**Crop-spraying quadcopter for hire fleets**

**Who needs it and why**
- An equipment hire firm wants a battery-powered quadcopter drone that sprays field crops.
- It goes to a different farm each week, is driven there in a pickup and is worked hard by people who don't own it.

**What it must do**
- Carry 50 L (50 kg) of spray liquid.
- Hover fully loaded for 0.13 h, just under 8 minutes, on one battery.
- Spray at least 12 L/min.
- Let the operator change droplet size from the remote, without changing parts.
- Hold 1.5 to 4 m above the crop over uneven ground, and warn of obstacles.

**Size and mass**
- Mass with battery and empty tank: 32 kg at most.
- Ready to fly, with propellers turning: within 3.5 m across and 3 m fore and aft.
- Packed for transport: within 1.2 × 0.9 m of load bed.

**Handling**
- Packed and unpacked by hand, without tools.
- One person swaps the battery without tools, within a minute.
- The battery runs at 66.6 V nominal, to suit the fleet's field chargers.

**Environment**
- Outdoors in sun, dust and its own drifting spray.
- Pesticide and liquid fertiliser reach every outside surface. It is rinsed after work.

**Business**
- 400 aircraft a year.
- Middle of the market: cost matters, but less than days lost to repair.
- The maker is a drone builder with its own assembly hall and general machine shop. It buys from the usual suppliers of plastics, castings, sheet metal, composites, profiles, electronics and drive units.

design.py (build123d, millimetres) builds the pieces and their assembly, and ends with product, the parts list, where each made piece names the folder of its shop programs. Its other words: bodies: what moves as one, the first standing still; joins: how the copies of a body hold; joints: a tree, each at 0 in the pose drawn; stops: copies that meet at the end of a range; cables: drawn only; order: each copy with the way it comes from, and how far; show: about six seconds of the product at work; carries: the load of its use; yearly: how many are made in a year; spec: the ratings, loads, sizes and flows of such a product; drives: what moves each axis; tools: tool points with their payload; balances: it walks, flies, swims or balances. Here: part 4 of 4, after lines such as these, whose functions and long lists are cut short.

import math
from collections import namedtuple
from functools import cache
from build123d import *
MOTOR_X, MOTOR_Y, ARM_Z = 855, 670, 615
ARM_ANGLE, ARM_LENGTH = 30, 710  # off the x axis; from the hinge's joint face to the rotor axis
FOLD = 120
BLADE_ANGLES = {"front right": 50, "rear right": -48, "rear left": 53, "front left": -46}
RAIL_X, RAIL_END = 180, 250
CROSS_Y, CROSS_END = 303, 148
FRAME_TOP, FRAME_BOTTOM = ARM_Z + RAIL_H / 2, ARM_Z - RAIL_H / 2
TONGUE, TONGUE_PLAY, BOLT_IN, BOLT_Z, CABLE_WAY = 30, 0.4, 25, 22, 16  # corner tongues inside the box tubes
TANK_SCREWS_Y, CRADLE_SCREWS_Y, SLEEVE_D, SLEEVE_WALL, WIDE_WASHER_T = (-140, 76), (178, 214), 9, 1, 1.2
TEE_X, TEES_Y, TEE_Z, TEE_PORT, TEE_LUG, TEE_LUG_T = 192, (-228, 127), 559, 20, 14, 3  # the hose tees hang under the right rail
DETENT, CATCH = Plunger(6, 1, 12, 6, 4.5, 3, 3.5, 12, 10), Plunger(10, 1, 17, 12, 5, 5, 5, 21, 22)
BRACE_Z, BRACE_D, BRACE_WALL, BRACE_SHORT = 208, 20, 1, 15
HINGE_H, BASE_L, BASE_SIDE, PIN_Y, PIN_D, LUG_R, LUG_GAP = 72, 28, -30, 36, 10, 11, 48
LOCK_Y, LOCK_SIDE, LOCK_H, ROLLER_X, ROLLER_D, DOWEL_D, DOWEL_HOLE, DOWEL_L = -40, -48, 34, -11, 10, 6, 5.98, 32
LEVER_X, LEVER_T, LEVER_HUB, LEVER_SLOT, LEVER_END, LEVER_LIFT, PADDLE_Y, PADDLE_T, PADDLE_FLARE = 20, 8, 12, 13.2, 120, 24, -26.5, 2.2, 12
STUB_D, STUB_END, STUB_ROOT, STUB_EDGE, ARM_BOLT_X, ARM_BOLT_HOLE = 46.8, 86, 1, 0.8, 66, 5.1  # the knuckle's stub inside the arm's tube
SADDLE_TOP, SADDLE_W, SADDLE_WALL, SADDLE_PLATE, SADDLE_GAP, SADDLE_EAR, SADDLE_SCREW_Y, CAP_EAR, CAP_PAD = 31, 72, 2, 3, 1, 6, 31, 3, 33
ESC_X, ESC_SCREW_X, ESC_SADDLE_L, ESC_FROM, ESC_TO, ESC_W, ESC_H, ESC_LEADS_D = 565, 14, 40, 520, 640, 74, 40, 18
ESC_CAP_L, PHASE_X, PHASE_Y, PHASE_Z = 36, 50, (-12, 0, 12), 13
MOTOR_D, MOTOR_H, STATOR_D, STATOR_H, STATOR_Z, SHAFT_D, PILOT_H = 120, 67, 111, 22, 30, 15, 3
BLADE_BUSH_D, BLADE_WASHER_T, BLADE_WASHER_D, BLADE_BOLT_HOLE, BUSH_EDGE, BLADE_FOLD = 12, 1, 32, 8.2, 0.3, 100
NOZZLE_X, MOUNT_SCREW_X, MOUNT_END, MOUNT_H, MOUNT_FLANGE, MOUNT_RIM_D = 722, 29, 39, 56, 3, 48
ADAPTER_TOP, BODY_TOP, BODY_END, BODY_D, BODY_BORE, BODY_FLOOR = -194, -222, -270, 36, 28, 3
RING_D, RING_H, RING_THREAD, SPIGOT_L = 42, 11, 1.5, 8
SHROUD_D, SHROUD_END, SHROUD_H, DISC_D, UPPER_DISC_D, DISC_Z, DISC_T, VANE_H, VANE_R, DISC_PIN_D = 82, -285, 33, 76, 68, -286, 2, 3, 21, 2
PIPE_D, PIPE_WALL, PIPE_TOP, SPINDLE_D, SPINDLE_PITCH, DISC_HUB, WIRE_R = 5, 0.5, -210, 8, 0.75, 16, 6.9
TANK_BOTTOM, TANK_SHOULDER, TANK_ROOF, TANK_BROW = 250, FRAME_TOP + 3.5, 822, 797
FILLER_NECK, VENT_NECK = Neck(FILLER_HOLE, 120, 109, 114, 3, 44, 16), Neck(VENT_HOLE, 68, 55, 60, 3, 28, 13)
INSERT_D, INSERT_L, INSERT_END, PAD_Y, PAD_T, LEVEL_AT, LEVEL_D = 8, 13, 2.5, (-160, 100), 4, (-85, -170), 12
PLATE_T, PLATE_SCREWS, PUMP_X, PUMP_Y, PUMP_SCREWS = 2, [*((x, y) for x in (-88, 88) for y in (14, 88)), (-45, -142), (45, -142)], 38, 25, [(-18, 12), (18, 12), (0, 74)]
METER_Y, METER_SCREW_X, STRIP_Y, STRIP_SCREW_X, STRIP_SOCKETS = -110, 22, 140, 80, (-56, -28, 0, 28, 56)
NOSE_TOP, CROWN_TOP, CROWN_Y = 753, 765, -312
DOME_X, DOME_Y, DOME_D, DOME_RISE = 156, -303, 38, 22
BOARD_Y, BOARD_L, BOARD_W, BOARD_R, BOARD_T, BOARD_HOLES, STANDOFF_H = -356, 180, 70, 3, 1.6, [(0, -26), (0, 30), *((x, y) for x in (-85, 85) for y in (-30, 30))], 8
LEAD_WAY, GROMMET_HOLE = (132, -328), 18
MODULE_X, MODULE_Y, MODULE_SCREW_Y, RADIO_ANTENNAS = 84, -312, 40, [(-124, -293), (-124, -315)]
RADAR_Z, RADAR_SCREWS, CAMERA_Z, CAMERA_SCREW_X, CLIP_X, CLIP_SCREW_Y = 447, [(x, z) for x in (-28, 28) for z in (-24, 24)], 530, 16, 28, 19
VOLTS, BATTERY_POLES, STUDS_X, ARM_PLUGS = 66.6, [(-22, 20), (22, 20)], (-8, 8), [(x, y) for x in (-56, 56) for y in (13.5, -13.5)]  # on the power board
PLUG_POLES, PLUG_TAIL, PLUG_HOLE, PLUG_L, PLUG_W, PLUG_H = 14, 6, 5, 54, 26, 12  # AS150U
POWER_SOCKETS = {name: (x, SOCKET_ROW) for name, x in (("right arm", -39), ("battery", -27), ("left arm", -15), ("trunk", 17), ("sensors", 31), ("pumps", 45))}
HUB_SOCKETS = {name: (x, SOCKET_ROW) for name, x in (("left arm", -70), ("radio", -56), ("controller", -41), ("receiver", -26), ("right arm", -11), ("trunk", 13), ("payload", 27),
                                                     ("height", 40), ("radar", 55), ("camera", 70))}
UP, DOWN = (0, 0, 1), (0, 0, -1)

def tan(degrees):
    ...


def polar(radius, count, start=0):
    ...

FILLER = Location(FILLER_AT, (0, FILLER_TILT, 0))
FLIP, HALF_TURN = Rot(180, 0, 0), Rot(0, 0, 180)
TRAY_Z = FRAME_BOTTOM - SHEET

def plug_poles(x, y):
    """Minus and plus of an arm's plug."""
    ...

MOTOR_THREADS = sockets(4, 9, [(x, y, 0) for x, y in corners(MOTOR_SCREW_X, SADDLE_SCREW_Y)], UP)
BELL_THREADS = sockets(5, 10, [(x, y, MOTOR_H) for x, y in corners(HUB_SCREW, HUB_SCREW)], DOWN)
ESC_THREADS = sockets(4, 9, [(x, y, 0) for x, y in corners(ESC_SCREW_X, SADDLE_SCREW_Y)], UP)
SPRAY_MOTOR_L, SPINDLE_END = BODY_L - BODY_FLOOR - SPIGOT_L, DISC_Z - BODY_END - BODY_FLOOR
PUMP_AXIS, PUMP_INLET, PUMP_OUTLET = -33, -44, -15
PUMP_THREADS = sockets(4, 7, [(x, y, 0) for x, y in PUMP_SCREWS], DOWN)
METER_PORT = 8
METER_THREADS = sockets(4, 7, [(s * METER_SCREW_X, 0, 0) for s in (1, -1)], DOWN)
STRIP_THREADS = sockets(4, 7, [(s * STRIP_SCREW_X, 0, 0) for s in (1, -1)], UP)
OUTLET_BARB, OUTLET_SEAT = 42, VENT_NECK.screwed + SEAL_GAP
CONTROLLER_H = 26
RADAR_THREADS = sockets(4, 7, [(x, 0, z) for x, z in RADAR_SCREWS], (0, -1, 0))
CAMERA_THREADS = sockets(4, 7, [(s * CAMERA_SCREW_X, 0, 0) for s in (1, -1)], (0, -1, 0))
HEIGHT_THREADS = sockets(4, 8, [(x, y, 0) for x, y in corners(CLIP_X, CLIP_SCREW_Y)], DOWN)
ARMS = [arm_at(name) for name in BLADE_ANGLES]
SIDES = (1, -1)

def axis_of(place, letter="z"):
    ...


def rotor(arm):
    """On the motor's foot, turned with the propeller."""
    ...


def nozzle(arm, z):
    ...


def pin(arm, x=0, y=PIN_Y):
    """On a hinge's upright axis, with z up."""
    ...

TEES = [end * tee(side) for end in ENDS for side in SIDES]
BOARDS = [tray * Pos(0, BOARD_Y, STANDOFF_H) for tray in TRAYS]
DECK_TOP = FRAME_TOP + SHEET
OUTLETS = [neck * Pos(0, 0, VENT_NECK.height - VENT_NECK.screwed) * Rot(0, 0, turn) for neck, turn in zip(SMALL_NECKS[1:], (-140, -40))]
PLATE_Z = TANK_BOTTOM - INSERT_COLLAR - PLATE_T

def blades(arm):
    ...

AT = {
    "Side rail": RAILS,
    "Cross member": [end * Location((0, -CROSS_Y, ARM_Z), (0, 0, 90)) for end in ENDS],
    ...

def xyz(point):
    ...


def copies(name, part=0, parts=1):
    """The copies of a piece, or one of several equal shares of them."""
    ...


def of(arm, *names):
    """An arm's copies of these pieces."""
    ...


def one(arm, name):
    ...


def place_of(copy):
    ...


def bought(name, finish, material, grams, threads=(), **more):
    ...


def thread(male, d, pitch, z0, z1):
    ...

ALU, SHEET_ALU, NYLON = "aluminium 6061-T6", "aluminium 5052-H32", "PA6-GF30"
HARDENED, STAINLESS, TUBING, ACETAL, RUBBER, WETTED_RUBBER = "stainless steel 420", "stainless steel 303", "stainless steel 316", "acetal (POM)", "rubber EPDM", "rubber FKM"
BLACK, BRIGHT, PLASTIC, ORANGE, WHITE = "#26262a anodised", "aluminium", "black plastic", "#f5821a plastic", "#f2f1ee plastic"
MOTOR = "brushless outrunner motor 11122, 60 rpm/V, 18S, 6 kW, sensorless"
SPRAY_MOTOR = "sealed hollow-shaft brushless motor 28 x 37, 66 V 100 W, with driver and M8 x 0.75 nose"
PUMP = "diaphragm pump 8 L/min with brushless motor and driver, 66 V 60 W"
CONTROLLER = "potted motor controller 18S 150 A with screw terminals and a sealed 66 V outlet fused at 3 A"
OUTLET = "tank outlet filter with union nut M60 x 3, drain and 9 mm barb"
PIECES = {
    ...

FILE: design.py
    "Breather valve": bought("two-way duckbill and umbrella valve 10 mm, opens inward at 5 mbar and outward at 10 mbar", "black rubber", WETTED_RUBBER, 2),
    "Pipe clip": bought("two-hole pipe clip 20 mm", BLACK, "stainless steel 304", 8),
    "Grommet": bought("grommet 18 x 15", "black rubber", RUBBER, 1),
    "Arm tube": bought("carbon fibre tube 50 x 47 x 750, drilled", "#2b2b2e plastic", "carbon fibre", 262),
    "Motor base": bought(MOTOR, BLACK, ALU, 165, MOTOR_THREADS),
    "Motor stator": bought(MOTOR, "copper", "copper", 620),
    "Motor bearing": bought(MOTOR, "steel", "bearing steel 100Cr6", 30),
    "Motor bell": bought(MOTOR, BLACK, ALU, 390, BELL_THREADS),
    "Motor controller": bought(CONTROLLER, BLACK, ALU, 290, ESC_THREADS),
    "Terminal lid": bought(CONTROLLER, PLASTIC, "PC", 15),
    "Spray motor": bought(SPRAY_MOTOR, "stainless steel", "stainless steel 304", 48),
    "Spray spindle": {**bought(SPRAY_MOTOR, "stainless steel", "stainless steel 304", 17), "threads": thread(True, SPINDLE_D, SPINDLE_PITCH, SPINDLE_END, SPINDLE_END + DISC_HUB)},
    "Drip valve": bought("push-on anti-drip valve 0.3 bar", "blue plastic", "acetal (POM)", 3),
    "Pump": bought(PUMP, PLASTIC, NYLON, 520, PUMP_THREADS),
    "Pump bell": bought(PUMP, BLACK, ALU, 90),
    "Flow meter": bought("two-channel flow meter 12 V", PLASTIC, NYLON, 70, METER_THREADS),
    "Connector strip": bought("sealed five-way connector strip with bus terminator", PLASTIC, NYLON, 55, STRIP_THREADS),
    "Level sensor": bought("spin-weld level sensor 12 mm, 12 V", PLASTIC, "HDPE", 10),
    "Outlet filter": bought(OUTLET, PLASTIC, "PP", 35),
    "Outlet nut": {**bought(OUTLET, PLASTIC, "PP", 17), "threads": thread(False, VENT_NECK.thread, VENT_NECK.pitch, 0, OUTLET_SEAT)},
    "Filler strainer": bought("mesh filler strainer 99 mm", "stainless steel", "PP", 25),
    "Filler seal": bought("flat seal 110.5 x 103 x 2.5", "black rubber", WETTED_RUBBER, 6),
    "Small seal": bought("flat seal 56.5 x 47 x 2.5", "black rubber", WETTED_RUBBER, 3),
    "Hose tee": bought("push-in hose tee 8 mm with mounting lug", PLASTIC, "acetal (POM)", 9),
    "Battery": bought("lithium battery 18S 66.6 V 30 Ah with protection board and thermistor", "#3a3a3c plastic", "PC-ABS", 10300),
    "Battery socket": bought("sealed anti-spark blade socket with data pins, 100 V, 300 A lasting, 500 A peak", PLASTIC, "PBT-GF30", 170),
    "Power plug": bought("sealed AS150U connector pair, 70 A lasting, 140 A peak", PLASTIC, "PA6", 32),
    "Flight controller": bought("flight controller with inertial sensors and barometer, two CAN ports, 12 V 4 W", BLACK, ALU, 110),
    "Radio": bought("radio link 12 V 3 W", BLACK, ALU, 70),
    "Satellite receiver": bought("two-antenna RTK satellite receiver 12 V 2 W", BLACK, ALU, 70),
    "Satellite antenna": bought("satellite antenna with compass, on its mast", "white plastic", "ABS", 35),
    "Helix antenna": bought("helical RTK antenna", PLASTIC, "ABS", 20),
    "Radio antenna": bought("stick-on 2.4 GHz stub antenna with lead", PLASTIC, "ABS", 5),
    "Obstacle radar": bought("obstacle radar 12 V 3 W", PLASTIC, "PC", 230, RADAR_THREADS),
    "Camera": bought("camera with two lamps 12 V 6 W", PLASTIC, "PC", 130, CAMERA_THREADS),
    "Height radar": bought("height radar 12 V 2 W", PLASTIC, "PC", 90, HEIGHT_THREADS),
}

# ---- Bodies, joins and joints
ARM_PIECES = ("knuckle", "Hinge bush", "Lever dowel", "Lever wave washer", "Detent plunger", "Arm tube", "Arm bolt", "Arm nut", "End cap", "Motor saddle", "Motor cap", "Controller saddle", "Controller cap",
              "Cap screw", "Motor screw", "Controller screw", "Motor controller", "Motor base", "Motor stator", "Motor bearing", "Nozzle mount", "Mount screw", "Nozzle stalk", "Nozzle adapter", "Nozzle seal", "Nozzle ring",
              "Nozzle body", "Nozzle shroud", "Spray motor", "Feed pipe", "Drip valve", "Head screw", "Saddle pin", "Lead bush", "Terminal lid")
ROTOR_PIECES = ("Motor bell", "Blade clamp", "Blade plate", "Hub screw", "Blade bush", "Blade washer", "Blade bolt", "Blade nut")
ARM_JOINS = [("Hinge bush", "knuckle", "press"), ("Lever dowel", "knuckle", "press"), ("Roller dowel", "base", "press"), ("Cable bush", "corner", "press"),
             ("Arm tube", "knuckle", "glue"), ("End cap", "Arm tube", "glue"), ("Motor saddle", "Arm tube", "clamp"), ("Motor cap", "Arm tube", "clamp"), ("Controller saddle", "Arm tube", "clamp"), ("Controller cap", "Arm tube", "clamp"),
             ("Nozzle stalk", "Nozzle mount", "glue"), ("Saddle pin", "Motor saddle", "press"), ("Lead bush", "Controller saddle", "press"), ("Feed pipe", "Nozzle adapter", "glue"), ("Drip valve", "Feed pipe", "press"),
             ("Nozzle shroud", "Nozzle body", "glue"), ("Spray motor", "Nozzle body", "glue"), ("Lower spray disc", "Upper spray disc", "weld")]  # welded by ultrasound


def joined(name, hosts, how):
    """Each equal share of a piece's copies with its host."""
    return [[copy, host, how] for k, host in enumerate(hosts) for copy in copies(name, k, len(hosts))]


JOINS = [*([copy, one(arm, host), how] for arm in ARMS for name, host, how in ARM_JOINS for copy in of(arm, name)),
         *joined("Cross member rivet nut", copies("Cross member"), "crimp"), *(join for name in ("Rail rivet nut", "Holder rivet nut") for join in joined(name, copies("Side rail"), "crimp")),
         *([one(arm, "corner"), tube, "glue"] for arm in ARMS for tube in (f"Side rail-{1 + (arm.hand < 0)}", f"Cross member-{1 + ('rear' in arm.name)}")),  # epoxy on the tongues, as well as the bolts
         *joined("Tee rivet nut", ["Side rail-1"], "crimp"), *joined("Rail sleeve", copies("Side rail"), "glue"), *joined("Tank pad", copies("Side rail"), "glue"), *joined("Blanking plug", copies("Side rail"), "press"),
         *joined("Closing plate", ["Cross member-2"], "glue"),
         *joined("Stud boot", ["Power board-1"], "glue"), ["Socket gasket-1", "Battery socket-1", "glue"],  # the boots on a bead of silicone
         *joined("Leg collar", copies("Landing loop"), "glue"),
         *(join for name in ("Brace clamp", "Brace clamp mate") for join in joined(name, copies("Leg brace"), "clamp") + joined(name, [f"Landing loop-{k}" for k in (1, 2, 2, 1)], "clamp")),
         *joined("Pipe clip", ["Leg brace-1"], "clamp"), *(join for name in ("Tab nut", "Standoff") for join in joined(name, copies("Tray"), "press")), *joined("Deck nut", ["Avionics deck-1"], "press"),
         *(join for name in ("Filler neck", "Small neck", "Level sensor") for join in joined(name, ["Tank-1"], "weld")),  # spin welds
         *joined("Tank insert", ["Tank-1"], "press"), ["Filler strainer-1", "Filler neck-1", "rests"], *joined("Power plug", ["Power board-1"], "solder"),
         *joined("Helix antenna", ["Avionics deck-1"], "glue"), *joined("Radio antenna", ["Avionics deck-1"], "glue"), ["Satellite antenna-1", "Flight controller-1", "glue"]]  # on foam tape

BODIES, JOINTS, STOPS, DRIVES = {"frame": []}, [], [], []


def hinge(name, on, moves, place, **more):
    JOINTS.append({"name": name, "type": "hinge", "on": on, "moves": moves, "at": xyz(place), "axis": xyz(axis_of(place)), **more})


def plunger(name, on, pair, kind):
    """An index plunger's pin, which its own spring holds out."""
    hinge(name, on, name, place_of(pair[1]), type="slide", range=[0, kind.stroke], holds_by=pair)
    STOPS.extend({"joint": name, "at": end, "between": pair} for end in (0, kind.stroke))


def blade_angles(arm, toward):
    """Rotor and blade angles at which both blades point the given way from the arm's own direction."""
    heading = math.degrees(math.atan2(axis_of(arm.tube, "x").Y, axis_of(arm.tube, "x").X))
    turn = (heading + toward - 90 - BLADE_ANGLES[arm.name] + 180) % 360 - 180
    return {f"{arm.name} blade 1": 90, f"{arm.name} blade 2": -90, f"{arm.name} rotor": round(turn, 1)}


def ready_to_fold(arm):
    return {**blade_angles(arm, -90 * arm.side), f"{arm.name} detent": DETENT.stroke, f"{arm.name} lock": LEVER_LIFT}


for arm in ARMS:
    name, behind = arm.name, next(a for a in ARMS if a.hand == arm.hand and "rear" in a.name)
    BODIES |= {f"{name} arm": of(arm, *ARM_PIECES), f"{name} lever": of(arm, "lever"), f"{name} detent": of(arm, "Detent pin"), f"{name} rotor": of(arm, *ROTOR_PIECES),
               f"{name} disc": of(arm, "Spray spindle", "Upper spray disc", "Lower spray disc")}
    first = {} if arm is behind else {**ready_to_fold(behind), f"{behind.name} fold": FOLD}
    # Open, the lock holds the arm, and the detent's pin holds the lock. Folded, the tube snaps into the clip on its holder.
    hinge(f"{name} fold", "frame", f"{name} arm", arm.hinge * Pos(0, PIN_Y, 0), range=[0, FOLD], after={**first, **ready_to_fold(arm)}, holds_by=of(arm, "lever", "Lock roller"))
    hinge(f"{name} lock", f"{name} arm", f"{name} lever", arm.hinge * Pos(LEVER_X, LOCK_Y, 0) * FLIP, range=[0, LEVER_LIFT], after={f"{name} detent": DETENT.stroke}, holds_by=of(arm, "Detent pin", "lever"))
    plunger(f"{name} detent", f"{name} arm", of(arm, "Detent plunger", "Detent pin"), DETENT)
    hinge(f"{name} rotor", f"{name} arm", f"{name} rotor", rotor(arm))
    hinge(f"{name} disc", f"{name} arm", f"{name} disc", nozzle(arm, BODY_END))
    STOPS += [*({"joint": f"{name} fold", "at": end, "between": of(arm, "knuckle", "base")} for end in (0, FOLD)),
              {"joint": f"{name} lock", "at": 0, "between": of(arm, "lever", "Lock roller")}, {"joint": f"{name} lock", "at": LEVER_LIFT, "between": of(arm, "lever", "knuckle")}]
    for k, (blade, core, place) in enumerate(zip(of(arm, "blade"), of(arm, "core"), blades(arm)), 1):
        BODIES[f"{name} blade {k}"] = [blade, core]
        JOINS.append([blade, core, "overmould"])
        hinge(f"{name} blade {k}", f"{name} rotor", f"{name} blade {k}", place, range=[-BLADE_FOLD, BLADE_FOLD], holds_by=[of(arm, "Blade washer")[2 * k - 1], blade])
        STOPS += [{"joint": f"{name} blade {k}", "at": end, "between": [blade, one(arm, "Blade clamp")]} for end in (-BLADE_FOLD, BLADE_FOLD)]
    DRIVES += [{"joint": f"{name} rotor", "by": of(arm, "Motor stator", "Motor bell"), "rated": 11, "peak": 20, "speed": 18000},
               {"joint": f"{name} disc", "by": of(arm, "Spray motor", "Spray spindle"), "rated": 0.09, "peak": 0.12, "speed": 48000}]  # 4 L/min takes 0.081 N m
for k, side in enumerate(("right", "left"), 1):
    BODIES |= {f"{side} pump": [f"Pump bell-{k}"], f"{side} catch": [f"Battery catch-{k}"]}
    hinge(f"{side} pump", "frame", f"{side} pump", place_of(f"Pump bell-{k}") * Pos(0, 0, 80))
    plunger(f"{side} catch", "frame", [f"Catch plunger-{k}", f"Battery catch-{k}"], CATCH)
    DRIVES.append({"joint": f"{side} pump", "by": [f"Pump-{k}", f"Pump bell-{k}"], "rated": 0.2, "peak": 0.4, "speed": 18000})
for name, seal, n in (("Filler cap", "Filler seal-1", FILLER_NECK), ("Vent cap", "Small seal-1", VENT_NECK)):
    BODIES[name.lower()] = [f"{name}-1", seal]
    JOINS.append([seal, f"{name}-1", "press"])
    hinge(name.lower(), "frame", name.lower(), AT[name][0], type="screw", pitch=n.pitch, range=[0, 360 * 8], comes_out=True)
BODIES["vent cap"] += copies("Breather valve")


# ---- Order of assembly
def put(names, way=None, travel=60):
    """Steps for copies that come from one way, or each along its own z (way 1 or -1)."""
    names = copies(names) if isinstance(names, str) else names
    steps = {}
    for name in names:
        along = axis_of(place_of(name)) * (way or 1) if way in (None, 1, -1) else Vector(way)
        steps.setdefault(tuple(round(v, 5) + 0.0 for v in along), []).append(name)
    return [{"put": group, "from": list(along), "travel": travel} for along, group in steps.items()]


def aside(group, first, steps, way, travel):
    """A group that is built on the bench, and then put in."""
    return [{"group": group, "steps": [{"put": first}, *steps]}, *put([f"@{group}"], way, travel)]


def cross_steps(k):
    arms = [a for a in ARMS if ("front", "rear")[k] in a.name]
    return [*put(copies("Cross member rivet nut", k, 2), travel=15), *(step for a in arms for step in [*put(of(a, "corner"), (a.hand, 0, 0), 40), *put(of(a, "Cable bush"), -1, 40)]),
            *put(copies("Frame bolt", k, 4), travel=40), *put(copies("Frame nut", k, 4), travel=12)]


def brace_steps(k):
    clamps, mates = copies("Brace clamp", k, 2), copies("Brace clamp mate", k, 2)
    return [*put([mates[0], clamps[1]], travel=30), *put(copies("Leg brace", k, 2), axis_of(TEES[2 * k]), 30), *put([clamps[0], mates[1]], travel=30)]


def arm_steps(arm):
    out, up, n = axis_of(arm.tube, "x"), axis_of(pin(arm)), arm.name
    own = lambda name, way=None, travel=60: put(of(arm, name), way, travel)
    sprayer = [*own("Spray motor", UP, 70), *aside(f"{n} discs", of(arm, "Upper spray disc"), own("Lower spray disc", DOWN, 10), DOWN, 20)]
    sprayer[0]["put"] += of(arm, "Spray spindle")
    head = [*own("Feed pipe", DOWN, 100), *own("Drip valve", UP, 40), {"put": of(arm, "Nozzle seal"), "from": list(DOWN), "travel": 80}, *own("Nozzle ring", UP, 80),
            *aside(f"{n} sprayer", of(arm, "Nozzle body"), [*own("Nozzle shroud", DOWN, 30), *sprayer], DOWN, 75)]
    lever = [*own("Lever wave washer", -axis_of(arm.hinge, "y"), 25)]
    steps = [*own("Hinge bush", travel=20), *own("Arm tube", out, 80), *own("Arm bolt", travel=70), *own("Arm nut", travel=12),
             *own("lever", -axis_of(arm.hinge, "y"), 40), *lever, *own("Lever dowel", up, 45), *put(of(arm, "Detent plunger", "Detent pin"), 1, 30), *own("End cap", out, 20),
             *aside(f"{n} controller", of(arm, "Controller saddle"), [*own("Lead bush", UP, 15), *put(of(arm, "Motor controller", "Terminal lid"), UP, 20), *own("Controller screw", travel=45)], UP, 30),
             *aside(f"{n} motor", of(arm, "Motor saddle"), [*own("Saddle pin", UP, 15), *put(of(arm, "Motor base", "Motor stator", "Motor bearing", "Motor bell"), UP, 20), *own("Motor screw", travel=45)], UP, 30),
             *own("Controller cap", DOWN, 30), *own("Motor cap", DOWN, 30), *own("Cap screw", travel=45),
             *aside(f"{n} stalk", of(arm, "Nozzle mount"), own("Nozzle stalk", DOWN, 80), DOWN, 30), *own("Mount screw", travel=65),
             *aside(f"{n} nozzle", of(arm, "Nozzle adapter"), head, DOWN, 50), *own("Head screw", travel=12)]
    return [*aside(f"{n} arm", of(arm, "knuckle"), steps, axis_of(arm.hinge, "x"), 50), *own("Hinge pin", travel=95), *own("Hinge washer", travel=15), *own("Hinge nut", travel=15),
            *own("Lock roller", -axis_of(arm.hinge * Rot(0, 0, 7), "y"), 25), *own("Roller dowel", up, 45)]


def propeller_steps(arm):
    washers = of(arm, "Blade washer")
    moulded = [step for blade, core in zip(of(arm, "blade"), of(arm, "core")) for step in aside(f"{blade} on its core", [core], put([blade], UP, 20), UP, 20)]
    steps = [*put(of(arm, "Blade bush"), UP, 20), *put(washers[::2], UP, 20), *moulded, *put(washers[1::2], UP, 10), *put(of(arm, "Blade plate"), UP, 10),
             *put(of(arm, "Blade bolt"), travel=40), *put(of(arm, "Blade nut"), travel=15)]
    return [*aside(f"{arm.name} propeller", of(arm, "Blade clamp"), steps, UP, 20), *put(of(arm, "Hub screw"), travel=45)]


def tray_steps(k):
    board = ("Hub board", "Power board")[k]
    fitted = aside("power board", copies(board), put("Power plug", UP, 15), UP, 30) if k else put(board, UP, 30)
    steps = [*put(copies("Tab nut", k, 2), travel=10), *put(copies("Standoff", k, 2), DOWN, 12), *put(copies("Grommet", k, 2), UP, 10), *fitted,
             *put(copies("Board screw", k, 2), travel=12)]
    return aside(f"tray {k + 1}", copies("Tray", k, 2), steps, DOWN, 40)


PUMP_STEPS = [*put(copies("Pump") + copies("Pump bell") + copies("Flow meter"), DOWN, 15), *put("Connector strip", UP, 15), *put("Pump screw", travel=12)]
TANK_CAPS = [["Filler cap-1"], ["Vent cap-1"], *map(list, zip(copies("Outlet filter"), copies("Outlet nut")))]
TANK_STEPS = [*put("Tank insert", travel=20), *put("Filler neck", travel=15), *put("Small neck", travel=15), *put("Level sensor", DOWN, 50), *put("Filler strainer", travel=95),
              *(step for cap, seal in zip(TANK_CAPS, copies("Filler seal") + copies("Small seal")) for step in aside(f"{cap[0]} with seal", cap, put([seal], -1, 30), axis_of(place_of(cap[0])), 35)),
              *put("Breather valve", UP, 20), *aside("pumps", ["Pump plate-1"], PUMP_STEPS, DOWN, 40), *put("Plate screw", travel=15)]
DECK_STEPS = [*put("Deck nut", travel=8), *put(["Flight controller-1", "Radio-1", "Satellite receiver-1"], UP, 15), *put("Module screw", travel=12), *put(copies("Helix antenna") + copies("Radio antenna"), UP, 15), *put("Satellite antenna", UP, 15)]
ORDER = [{"put": ["Cross member-2"]}, *cross_steps(1), *put("Side rail", (0, -1, 0), 40), *put("Rail rivet nut", travel=15), *put("Holder rivet nut", travel=15),
         *put("Tee rivet nut", travel=15), *put("Rail sleeve", UP, 80), *put("Blanking plug", travel=5),
         *aside("front end", ["Cross member-1"], cross_steps(0), (0, -1, 0), 40),
         *put(copies("Frame bolt", 1, 2), travel=40), *put(copies("Frame nut", 1, 2), travel=12),
         *(step for k in (0, 1) for step in aside(f"loop {k + 1}", copies("Landing loop", k, 2), put(copies("Leg collar", k, 2), UP, 160), DOWN, 85)), *put("Leg bolt", travel=45),
         *(step for k in (0, 1) for step in brace_steps(k)), *put("Clamp screw", travel=25),
         *put("Height radar", DOWN, 15), *put("Pipe clip", UP, 30), *put("Clip screw", travel=12),
         *(step for a in ARMS for step in put(of(a, "base"), axis_of(a.hinge, "x"), 20)), *put("Base screw", travel=45), *put("Lock adjuster", travel=12),
         *put("Battery cradle", DOWN, 15), *put("Cradle washer", travel=5), *put("Cradle screw", travel=15), *tray_steps(0), *tray_steps(1), *put("Radar bracket", DOWN, 15), *put("Tray screw", travel=190),
         *put(["Obstacle radar-1", "Camera-1"], (0, -1, 0), 15), *put("Sensor screw", travel=12), *aside("deck", ["Avionics deck-1"], DECK_STEPS, UP, 20), *put("Deck screw", travel=15),
         *put("Battery socket", UP, 15), *put("Socket screw", travel=15), *put("Socket gasket", UP, 25), *put("Stud boot", UP, 20), *put("Closing plate", UP, 15),
         *(step for name in ("Arm holder", "Front holder", "Battery guide") for copy in copies(name) for step in put([copy], axis_of(place_of(copy), "x"), 15)), *put("Holder screw", travel=15),
         *put("Arm clip", travel=15), *put("Arm clip screw", travel=15), *put("Hose tee", DOWN, 15), *put("Tee screw", travel=40), *(step for a in ARMS for step in arm_steps(a)),
         *put("Tank pad", UP, 10), *aside("tank", ["Tank-1"], TANK_STEPS, UP, 560), *put("Tank washer", travel=5), *put("Tank screw", travel=95),
         *put("Front cover", UP, 200), *put("Rear cover", UP, 150), *put("Cover screw", travel=12), *put("Battery", UP, 440),
         *put(copies("Catch plunger") + copies("Battery catch"), 1, 23), *(step for a in ARMS for step in propeller_steps(a))]

# ---- Cables and hoses
# Rails:  66.6 V, 180 A in hover with a full tank and 440 A at the rotors' peak (200 and 490 A with the pack down to 60 V): battery (with its protection board
#         and thermistor) -> socket -> two 16 mm2 leads and two 250 A studs a pole -> power board. The pack's board cuts a short; no fuse lies in a rotor's path.
#         66.6 V, 44 A in hover and 109 A at the peak, for each arm: power board -> AS150U pair -> two 8 mm2 silicone leads -> ring lugs in the motor controller.
#         66.6 V, 1.5 A and 2 A at the peak, for each spray motor: its arm's controller -> 3 A fuse -> sealed plug -> nozzle lead.
#         66.6 V, 2 A: power board -> 5 A fuse -> tank loom -> connector strip -> the pumps' own drivers.
#         66.6 V, 0.4 A: power board -> 3.15 A fuse -> trunk -> hub board.
#         12 V, 3.3 A, twice, on the hub board; they drive no motor. Either one feeds flight controller, radio and receiver (9 W) through its diode.
#         Only the right one feeds camera, radars and, by the trunk, the tank's sensors (13 W).
#         The ring lugs pass every bush, and hoses have ear clamps on their barbs; neither is drawn
# Rotor motors: three phase leads to the terminals under the controller's lid; sensorless, with no brake.
# Spray motors: own driver; speed pulse by the nozzle lead from the arm's controller.
# Flight bus (CAN): flight controller, radio, satellite receiver, battery, and the four motor controllers by their arms' looms.
# Payload bus (CAN), on the flight controller's second port: camera, both radars and, by the strip, pumps, flow meter and level sensor.
# Antennas: both helices -> satellite receiver; mast with its compass -> flight controller; two stubs -> radio, which also takes the camera's video lead.
# Stop: the remote disarms the drives, which also stop when the flight bus is silent; lifting the battery out cuts every rail.
RED, DARK, HOSE = "red rubber", "black rubber", "#303034 plastic"
CABLES, SOCKET_Z, RAIL_MOUTH, PAST_SLEEVE, HOSE_RISER = [], TRAY_Z + STANDOFF_H + BOARD_T + 8, RAIL_END - TONGUE - 20, SLEEVE_D / 2 + 3.3, (189, 275)


def cable(d, finish, *runs):
    """Runs are (body, corners); each corner is rounded to a little over three diameters."""
    through = []
    for body, points in runs:
        points = [Vector(p) for p in points]
        ways = [(b - a).normalized() for a, b in zip(points, points[1:])]
        marks = [(points[0], ways[0])]
        for at, before, after in zip(points[1:], ways, ways[1:]):
            reach = 3.2 * d * tan(before.get_angle(after) / 2)
            marks += [(at - before * reach, before), (at + after * reach, after)] if reach > 1.5 else [(at, (before + after).normalized())]
        through += [[body, xyz(at), xyz(way)] for at, way in [*marks, (points[-1], ways[-1])]]
    CABLES.append({"d": d, "finish": finish, "through": through})


def along_arm(arm, *points):
    """From (along the tube, toward the side to which it folds, up)."""
    return [(arm.tube * Pos(s, arm.side * q, z)).position for s, q, z in points]


def slack(phase):
    """Three loose turns in the arm's tube: about 80 mm to spare, where the fold takes 45."""
    return [(110 + 27.5 * k, *polar(16, 1, phase + 90 * k)[0]) for k in range(13)]


def at_corner(arm, *points):
    """From points given for the rear right corner."""
    return [Vector(arm.hand * x, math.copysign(y, arm.tube.position.Y), z) for x, y, z in points]


def plugged(board, at, lane):
    """Down into a board's socket from a lane's height."""
    x, y, _ = (board * Pos(*at)).position
    return [(x, y, lane), (x, y, SOCKET_Z)]


def in_rail(hand, lane, z):
    """Forward through a rail, along its wall where the sleeves stand."""
    wide = math.copysign(PAST_SLEEVE, lane)
    return [(hand * (RAIL_X + x), y, ARM_Z + z) for x, y in ((lane, RAIL_MOUTH), (wide, RAIL_MOUTH - 45), (wide, RAIL_MOUTH - 55), (wide, 55 - RAIL_MOUTH), (wide, 45 - RAIL_MOUTH), (lane, -RAIL_MOUTH))]


def from_tee(arm):
    """Under the frame, outside the bays, and up into the corner block."""
    y = TEES_Y["rear" in arm.name]
    start = [(TEE_X, y + math.copysign(TEE_PORT, y), TEE_Z)] if arm.hand > 0 else [(TEE_X - TEE_PORT, y, TEE_Z), (-HOSE_RISER[0], y, TEE_Z)]
    return [*start, *into_arm(arm, HOSE_RISER, TEE_Z, -4)]


def into_arm(arm, riser, crest, z):
    """Into the corner block from above or below, and out through its window."""
    return at_corner(arm, (*riser, crest), (*riser, ARM_Z + z))


for arm in ARMS:
    body, rear, side = f"{arm.name} arm", "rear" in arm.name, arm.name.split()[1]
    behind = next(a for a in ARMS if a.hand == arm.hand and "rear" in a.name)
    minus, plus = plug_poles(-arm.hand * ARM_PLUGS[-1][0], ARM_PLUGS[rear][1])  # the power board lies turned half round
    for k, (finish, pole, z) in enumerate(((DARK, minus, 4), (RED, plus, -4))):
        plug_y, drop_x = (BOARDS[1] * Pos(*pole)).position.Y, (142, 138, 136, 132)[k + 2 * (not rear)]
        start = at_corner(behind, (ARM_PLUGS[-1][0] + PLUG_L, plug_y, SOCKET_Z - 1), (drop_x, plug_y, SOCKET_Z - 1), (drop_x, plug_y, 673))
        if rear:
            way = into_arm(arm, ((201, 279), (199, 270))[k], 673, z)
        else:
            lane = (3.3, -3.3)[k]
            way = [*into_arm(behind, (RAIL_X + lane, 273), 673, -2.5), *in_rail(arm.hand, lane, -2.5), *at_corner(arm, (RAIL_X + lane, RAIL_MOUTH + 10, ARM_Z - 2.5), (RAIL_X + lane, 262, ARM_Z + (0, -2.5)[k])),
                   *along_arm(arm, (-52, 11, z))]
        cable(6, finish, ("frame", [*start, *way, *along_arm(arm, (-30, 9, z))]),
              (body, along_arm(arm, (ARM_BOLT_X - 10, 9, z), (STUB_END - 6, 9, z), *slack(math.copysign(45, z)), (ESC_X - 80, 9, z), (ESC_X - 40, 0.9 * z, 0), (ESC_X - 3, 0.9 * z, 0), (ESC_X - 3, 0.9 * z, SADDLE_TOP))))
    socket = plugged(BOARDS[rear], (POWER_SOCKETS if rear else HUB_SOCKETS)[f"{side} arm"], 638)[::-1]
    cable(5, DARK, ("frame", [*socket, *at_corner(arm, (118, 345, 638), (158, 329, 638), (180, 329, 658), (199, 322, 658)), *into_arm(arm, (197, 289), 658, 6), *along_arm(arm, (-30, -2, 6))]),
          (body, along_arm(arm, (ARM_BOLT_X - 10, -8, 6), (STUB_END - 6, -8, 6), *slack(135), (ESC_X - 80, -10, 6), (ESC_X - 30, -10, -3), (ESC_X + 3.5, -3, -3), (ESC_X + 3.5, -3, SADDLE_TOP))))
    cable(8, HOSE, ("frame", [*from_tee(arm), *along_arm(arm, (-30, -1, -4))]),
          (body, along_arm(arm, (ARM_BOLT_X - 10, -9, -4), (STUB_END - 6, -9, -4), *slack(225), (ESC_X - 80, 0, -13), (ESC_X + 40, 0, -13), (NOZZLE_X - 50, 0, 2), (NOZZLE_X, 0, 2), (NOZZLE_X, 0, PIPE_TOP + 30))))
    spare = [(ESC_X + 30 + 20 * k, 13 * (-1) ** k, 11) for k in range(6)]  # lets the nozzle's head come off its stalk
    cable(3, DARK, (body, along_arm(arm, (ESC_X + 4, 3, SADDLE_TOP), (ESC_X + 4, 3, 9), *spare, (NOZZLE_X + WIRE_R, 0, 9), (NOZZLE_X + WIRE_R, 0, BODY_TOP - SPIGOT_L))))
    for q in PHASE_Y:
        cable(5, DARK, (body, along_arm(arm, (ESC_X + PHASE_X, q, SADDLE_TOP + PHASE_Z), (ARM_LENGTH - math.sqrt((MOTOR_D / 2 - 1) ** 2 - q * q), q, SADDLE_TOP + PHASE_Z))))

for x, y in BATTERY_POLES:
    for stud in STUDS_X:
        cable(8, RED if x < 0 else DARK, ("frame", plugged(BOARDS[1], (x + stud, y), FRAME_TOP)))
cable(3, DARK, ("frame", [(0, CROSS_Y + 33, FRAME_TOP), (0, CROSS_Y + 33, 620), *plugged(BOARDS[1], POWER_SOCKETS["battery"], 620)]))
cable(5, DARK, ("frame", [*plugged(BOARDS[1], POWER_SOCKETS["trunk"], 645)[::-1], (122, 345, 645), (122, 345, 680), (RAIL_X, 267, 676), (RAIL_X, 267, ARM_Z + 3.5), (RAIL_X, RAIL_MOUTH + 10, ARM_Z + 3.5),
                          *in_rail(1, 0, 3.5), (RAIL_X, -RAIL_MOUTH - 10, ARM_Z + 3.5), (RAIL_X, -267, ARM_Z + 3.5), (RAIL_X, -267, 674), (RAIL_X, -340, 674), (140, -345, 645),
                          *plugged(BOARDS[0], HUB_SOCKETS["trunk"], 645)]))

# Front bay and nose
for name, x in (("radio", 18 - MODULE_X), ("controller", -24), ("payload", 24), ("receiver", MODULE_X - 18)):
    z = DECK_TOP + (14 if name == "receiver" else 8)
    cable(4, DARK, ("frame", [*plugged(BOARDS[0], HUB_SOCKETS[name], z)[::-1], (x, MODULE_Y - 46, z), (x, MODULE_Y - 34, z)]))
AERIAL_Z, BEHIND_MODULES = DECK_TOP + 8, MODULE_Y + 47
cable(2.5, DARK, ("frame", [(DOME_X - 12, DOME_Y, AERIAL_Z), (MODULE_X + 30, DOME_Y, AERIAL_Z)]))
cable(2.5, DARK, ("frame", [(-DOME_X, DOME_Y + 12, AERIAL_Z), (-DOME_X, BEHIND_MODULES, AERIAL_Z), (MODULE_X - 18, BEHIND_MODULES, AERIAL_Z), (MODULE_X - 18, MODULE_Y + 34, AERIAL_Z)]))
cable(2.5, DARK, ("frame", [(14, CROWN_Y, DECK_TOP + CONTROLLER_H + 1.5), (48, CROWN_Y, DECK_TOP + CONTROLLER_H + 1.5), (48, CROWN_Y, AERIAL_Z), (36, CROWN_Y, AERIAL_Z)]))
for x, y in RADIO_ANTENNAS:
    cable(1.5, DARK, ("frame", [(x + 4, y, AERIAL_Z), (-MODULE_X - 30, y, AERIAL_Z)]))
VIDEO_WAY = (LEAD_WAY[0] - 4.5, LEAD_WAY[1] - 2.5)
cable(3, DARK, ("frame", [(34, -322, CAMERA_Z), (VIDEO_WAY[0], -322, CAMERA_Z), (*VIDEO_WAY, 560), (*VIDEO_WAY, 614), (-MODULE_X - 16, -368, 614), (-MODULE_X - 16, -368, AERIAL_Z), (-MODULE_X - 16, MODULE_Y - 34, AERIAL_Z)]))
NOSE_LEADS = {"camera": ((-2.5, 2), [(56, -312, 558), (56, -312, CAMERA_Z), (34, -312, CAMERA_Z)]), "radar": ((0, -2.6), [(108, -344, 558), (48, -322, 558), (48, -322, RADAR_Z + 50)]),
              "height": ((2.5, 2), [(146, -309, 520), (164, -309, 485), (201, -335, 250), (170, -326, BRACE_Z + 4), (66, -326, BRACE_Z + 4), (66, -326, BRACE_Z - 28), (42, -326, BRACE_Z - 28)])}
for k, (name, ((u, v), ends)) in enumerate(NOSE_LEADS.items()):
    x, y, lane = LEAD_WAY[0] + u, LEAD_WAY[1] + v, 621 + 4.5 * k
    cable(4, DARK, ("frame", [*plugged(BOARDS[0], HUB_SOCKETS[name], lane)[::-1], (x, y, lane), (x, y, 558), *ends]))

# Tank: its loom, the pumps' leads and the liquid's way from the outlets to the tees
STRIP_TOP, UNDER_FRAME, BESIDE_TANK, PORT_Z = PLATE_Z + PLATE_T + 18, 540, 168, PLATE_Z + PUMP_OUTLET
# Over the power board the sensors' four cores leave the loom for their own plug, beside the pumps'
cable(6, DARK, ("frame", [*plugged(BOARDS[1], POWER_SOCKETS["pumps"], 628)[::-1], (-60, 326, 628), (-LEAD_WAY[0], -LEAD_WAY[1], 628), (-LEAD_WAY[0], -LEAD_WAY[1], UNDER_FRAME + 10),
                          (-172, 254, UNDER_FRAME + 10), (-172, 150, UNDER_FRAME + 10), (-150, 118, UNDER_FRAME + 10), (-146, 116, 288), (STRIP_SOCKETS[0], STRIP_Y, 288), (STRIP_SOCKETS[0], STRIP_Y, STRIP_TOP)]))
TANK_LEADS = [[(-86, 170, 224), (-86, 50, 224), (-PUMP_X - 29, 50, 224)],
              [(-3, 170, 212), (-3, METER_Y + 20, 212), (*LEVEL_AT, 212), (*LEVEL_AT, TANK_BOTTOM - 8)],
              [(28, 170, 226), (3, 145, 226), (3, METER_Y + 22, 226)],
              [(86, 170, 224), (86, 50, 224), (PUMP_X + 29, 50, 224)]]  # left pump, level sensor, flow meter, right pump
for x, ends in zip(STRIP_SOCKETS[1:], TANK_LEADS):
    cable(4, DARK, ("frame", [(x, STRIP_Y, STRIP_TOP), (x, STRIP_Y, 282), (x, 170, 282), (x, 170, 250), *ends]))
for side, outlet in zip(SIDES, OUTLETS):
    inlet = Vector(side * PUMP_X, PUMP_Y - 16, PLATE_Z + PUMP_INLET)
    CABLES.append({"d": 12, "finish": HOSE, "through": [["frame", xyz(outlet * Pos(OUTLET_BARB, 0, 36)), xyz(axis_of(outlet, "x"))], ["frame", xyz(inlet), [0, 1, 0]]]})
    cable(8, HOSE, ("frame", [(side * PUMP_X, PUMP_Y - 16, PORT_Z), (side * PUMP_X, -6, PORT_Z), (side * 14, METER_Y + 52, PORT_Z), (side * 14, METER_Y + 36, PORT_Z)]))
for y, way in zip(TEES_Y, (-1, 1)):
    port = METER_Y + way * METER_PORT
    cable(8, HOSE, ("frame", [(46, port, PORT_Z), (BESIDE_TANK, port, PORT_Z), (TEE_X - 3, port, TEE_Z), (TEE_X, y - way * TEE_PORT, TEE_Z)]))

FLOWS = [*({"of": "water", "bar": 0.05, "in": xyz(FILLER * Pos(0, 0, -110)), "out": xyz(at * Pos(OUTLET_BARB - 2, 0, 36)), "bore": 6} for at in OUTLETS),
         {"of": "water", "bar": 0.5, "in": xyz(nozzle(ARMS[0], PIPE_TOP + 28)), "out": xyz(nozzle(ARMS[0], DISC_Z - VANE_H / 2) * Pos(*polar(DISC_D / 2 - 5, 1, 15)[0])), "bore": 2.5}]
LOADS = [*({"on": one(a, "Motor base"), "newtons": 432, "way": list(UP)} for a in ARMS[:2]), {"joint": "front right rotor", "newton_metres": 20}]  # a drive's peak of 44 kgf
SPRAYING = {**{f"{a.name} rotor": a.spin * 720 for a in ARMS}, **{f"{a.name} disc": -1800 for a in ARMS}, "right pump": 720, "left pump": 720}
STOWING = {joint: angle + SPRAYING.get(joint, 0) for a in ARMS for joint, angle in ready_to_fold(a).items()}
SHOW = [{"move": SPRAYING, "seconds": 2, "steady": True},
        *({"move": {joint: angle for joint, angle in STOWING.items() if joint.split()[2] in kinds}, "seconds": 0.6} for kinds in (("blade", "detent"), ("rotor", "lock"))),
        *({"move": {f"{a.name} fold": FOLD for a in ARMS if end in a.name}, "seconds": 1.2} for end in ("rear", "front"))]

product = {
    "name": "Agricultural spraying quadcopter drone, 50 L",
    "yearly": 400,
    "pieces": PIECES,
    "bodies": BODIES,
    "joins": JOINS,
    "joints": JOINTS,
    "stops": STOPS,
    "drives": DRIVES,
    "tools": [{"on": "Tank-1", "at": [0, -52, 500], "payload_kg": 50}],
    "balances": True,
    "cables": CABLES,
    "order": ORDER,
    "show": SHOW,
    "carries": [{"on": ["Tank-1"], "newtons": 490}],
    "spec": {"grams": 32000, "volts": VOLTS, "watts": 11300, "run_hours": 0.13, "use": "aircraft, outdoor", "flows": FLOWS, "loads": LOADS},
}
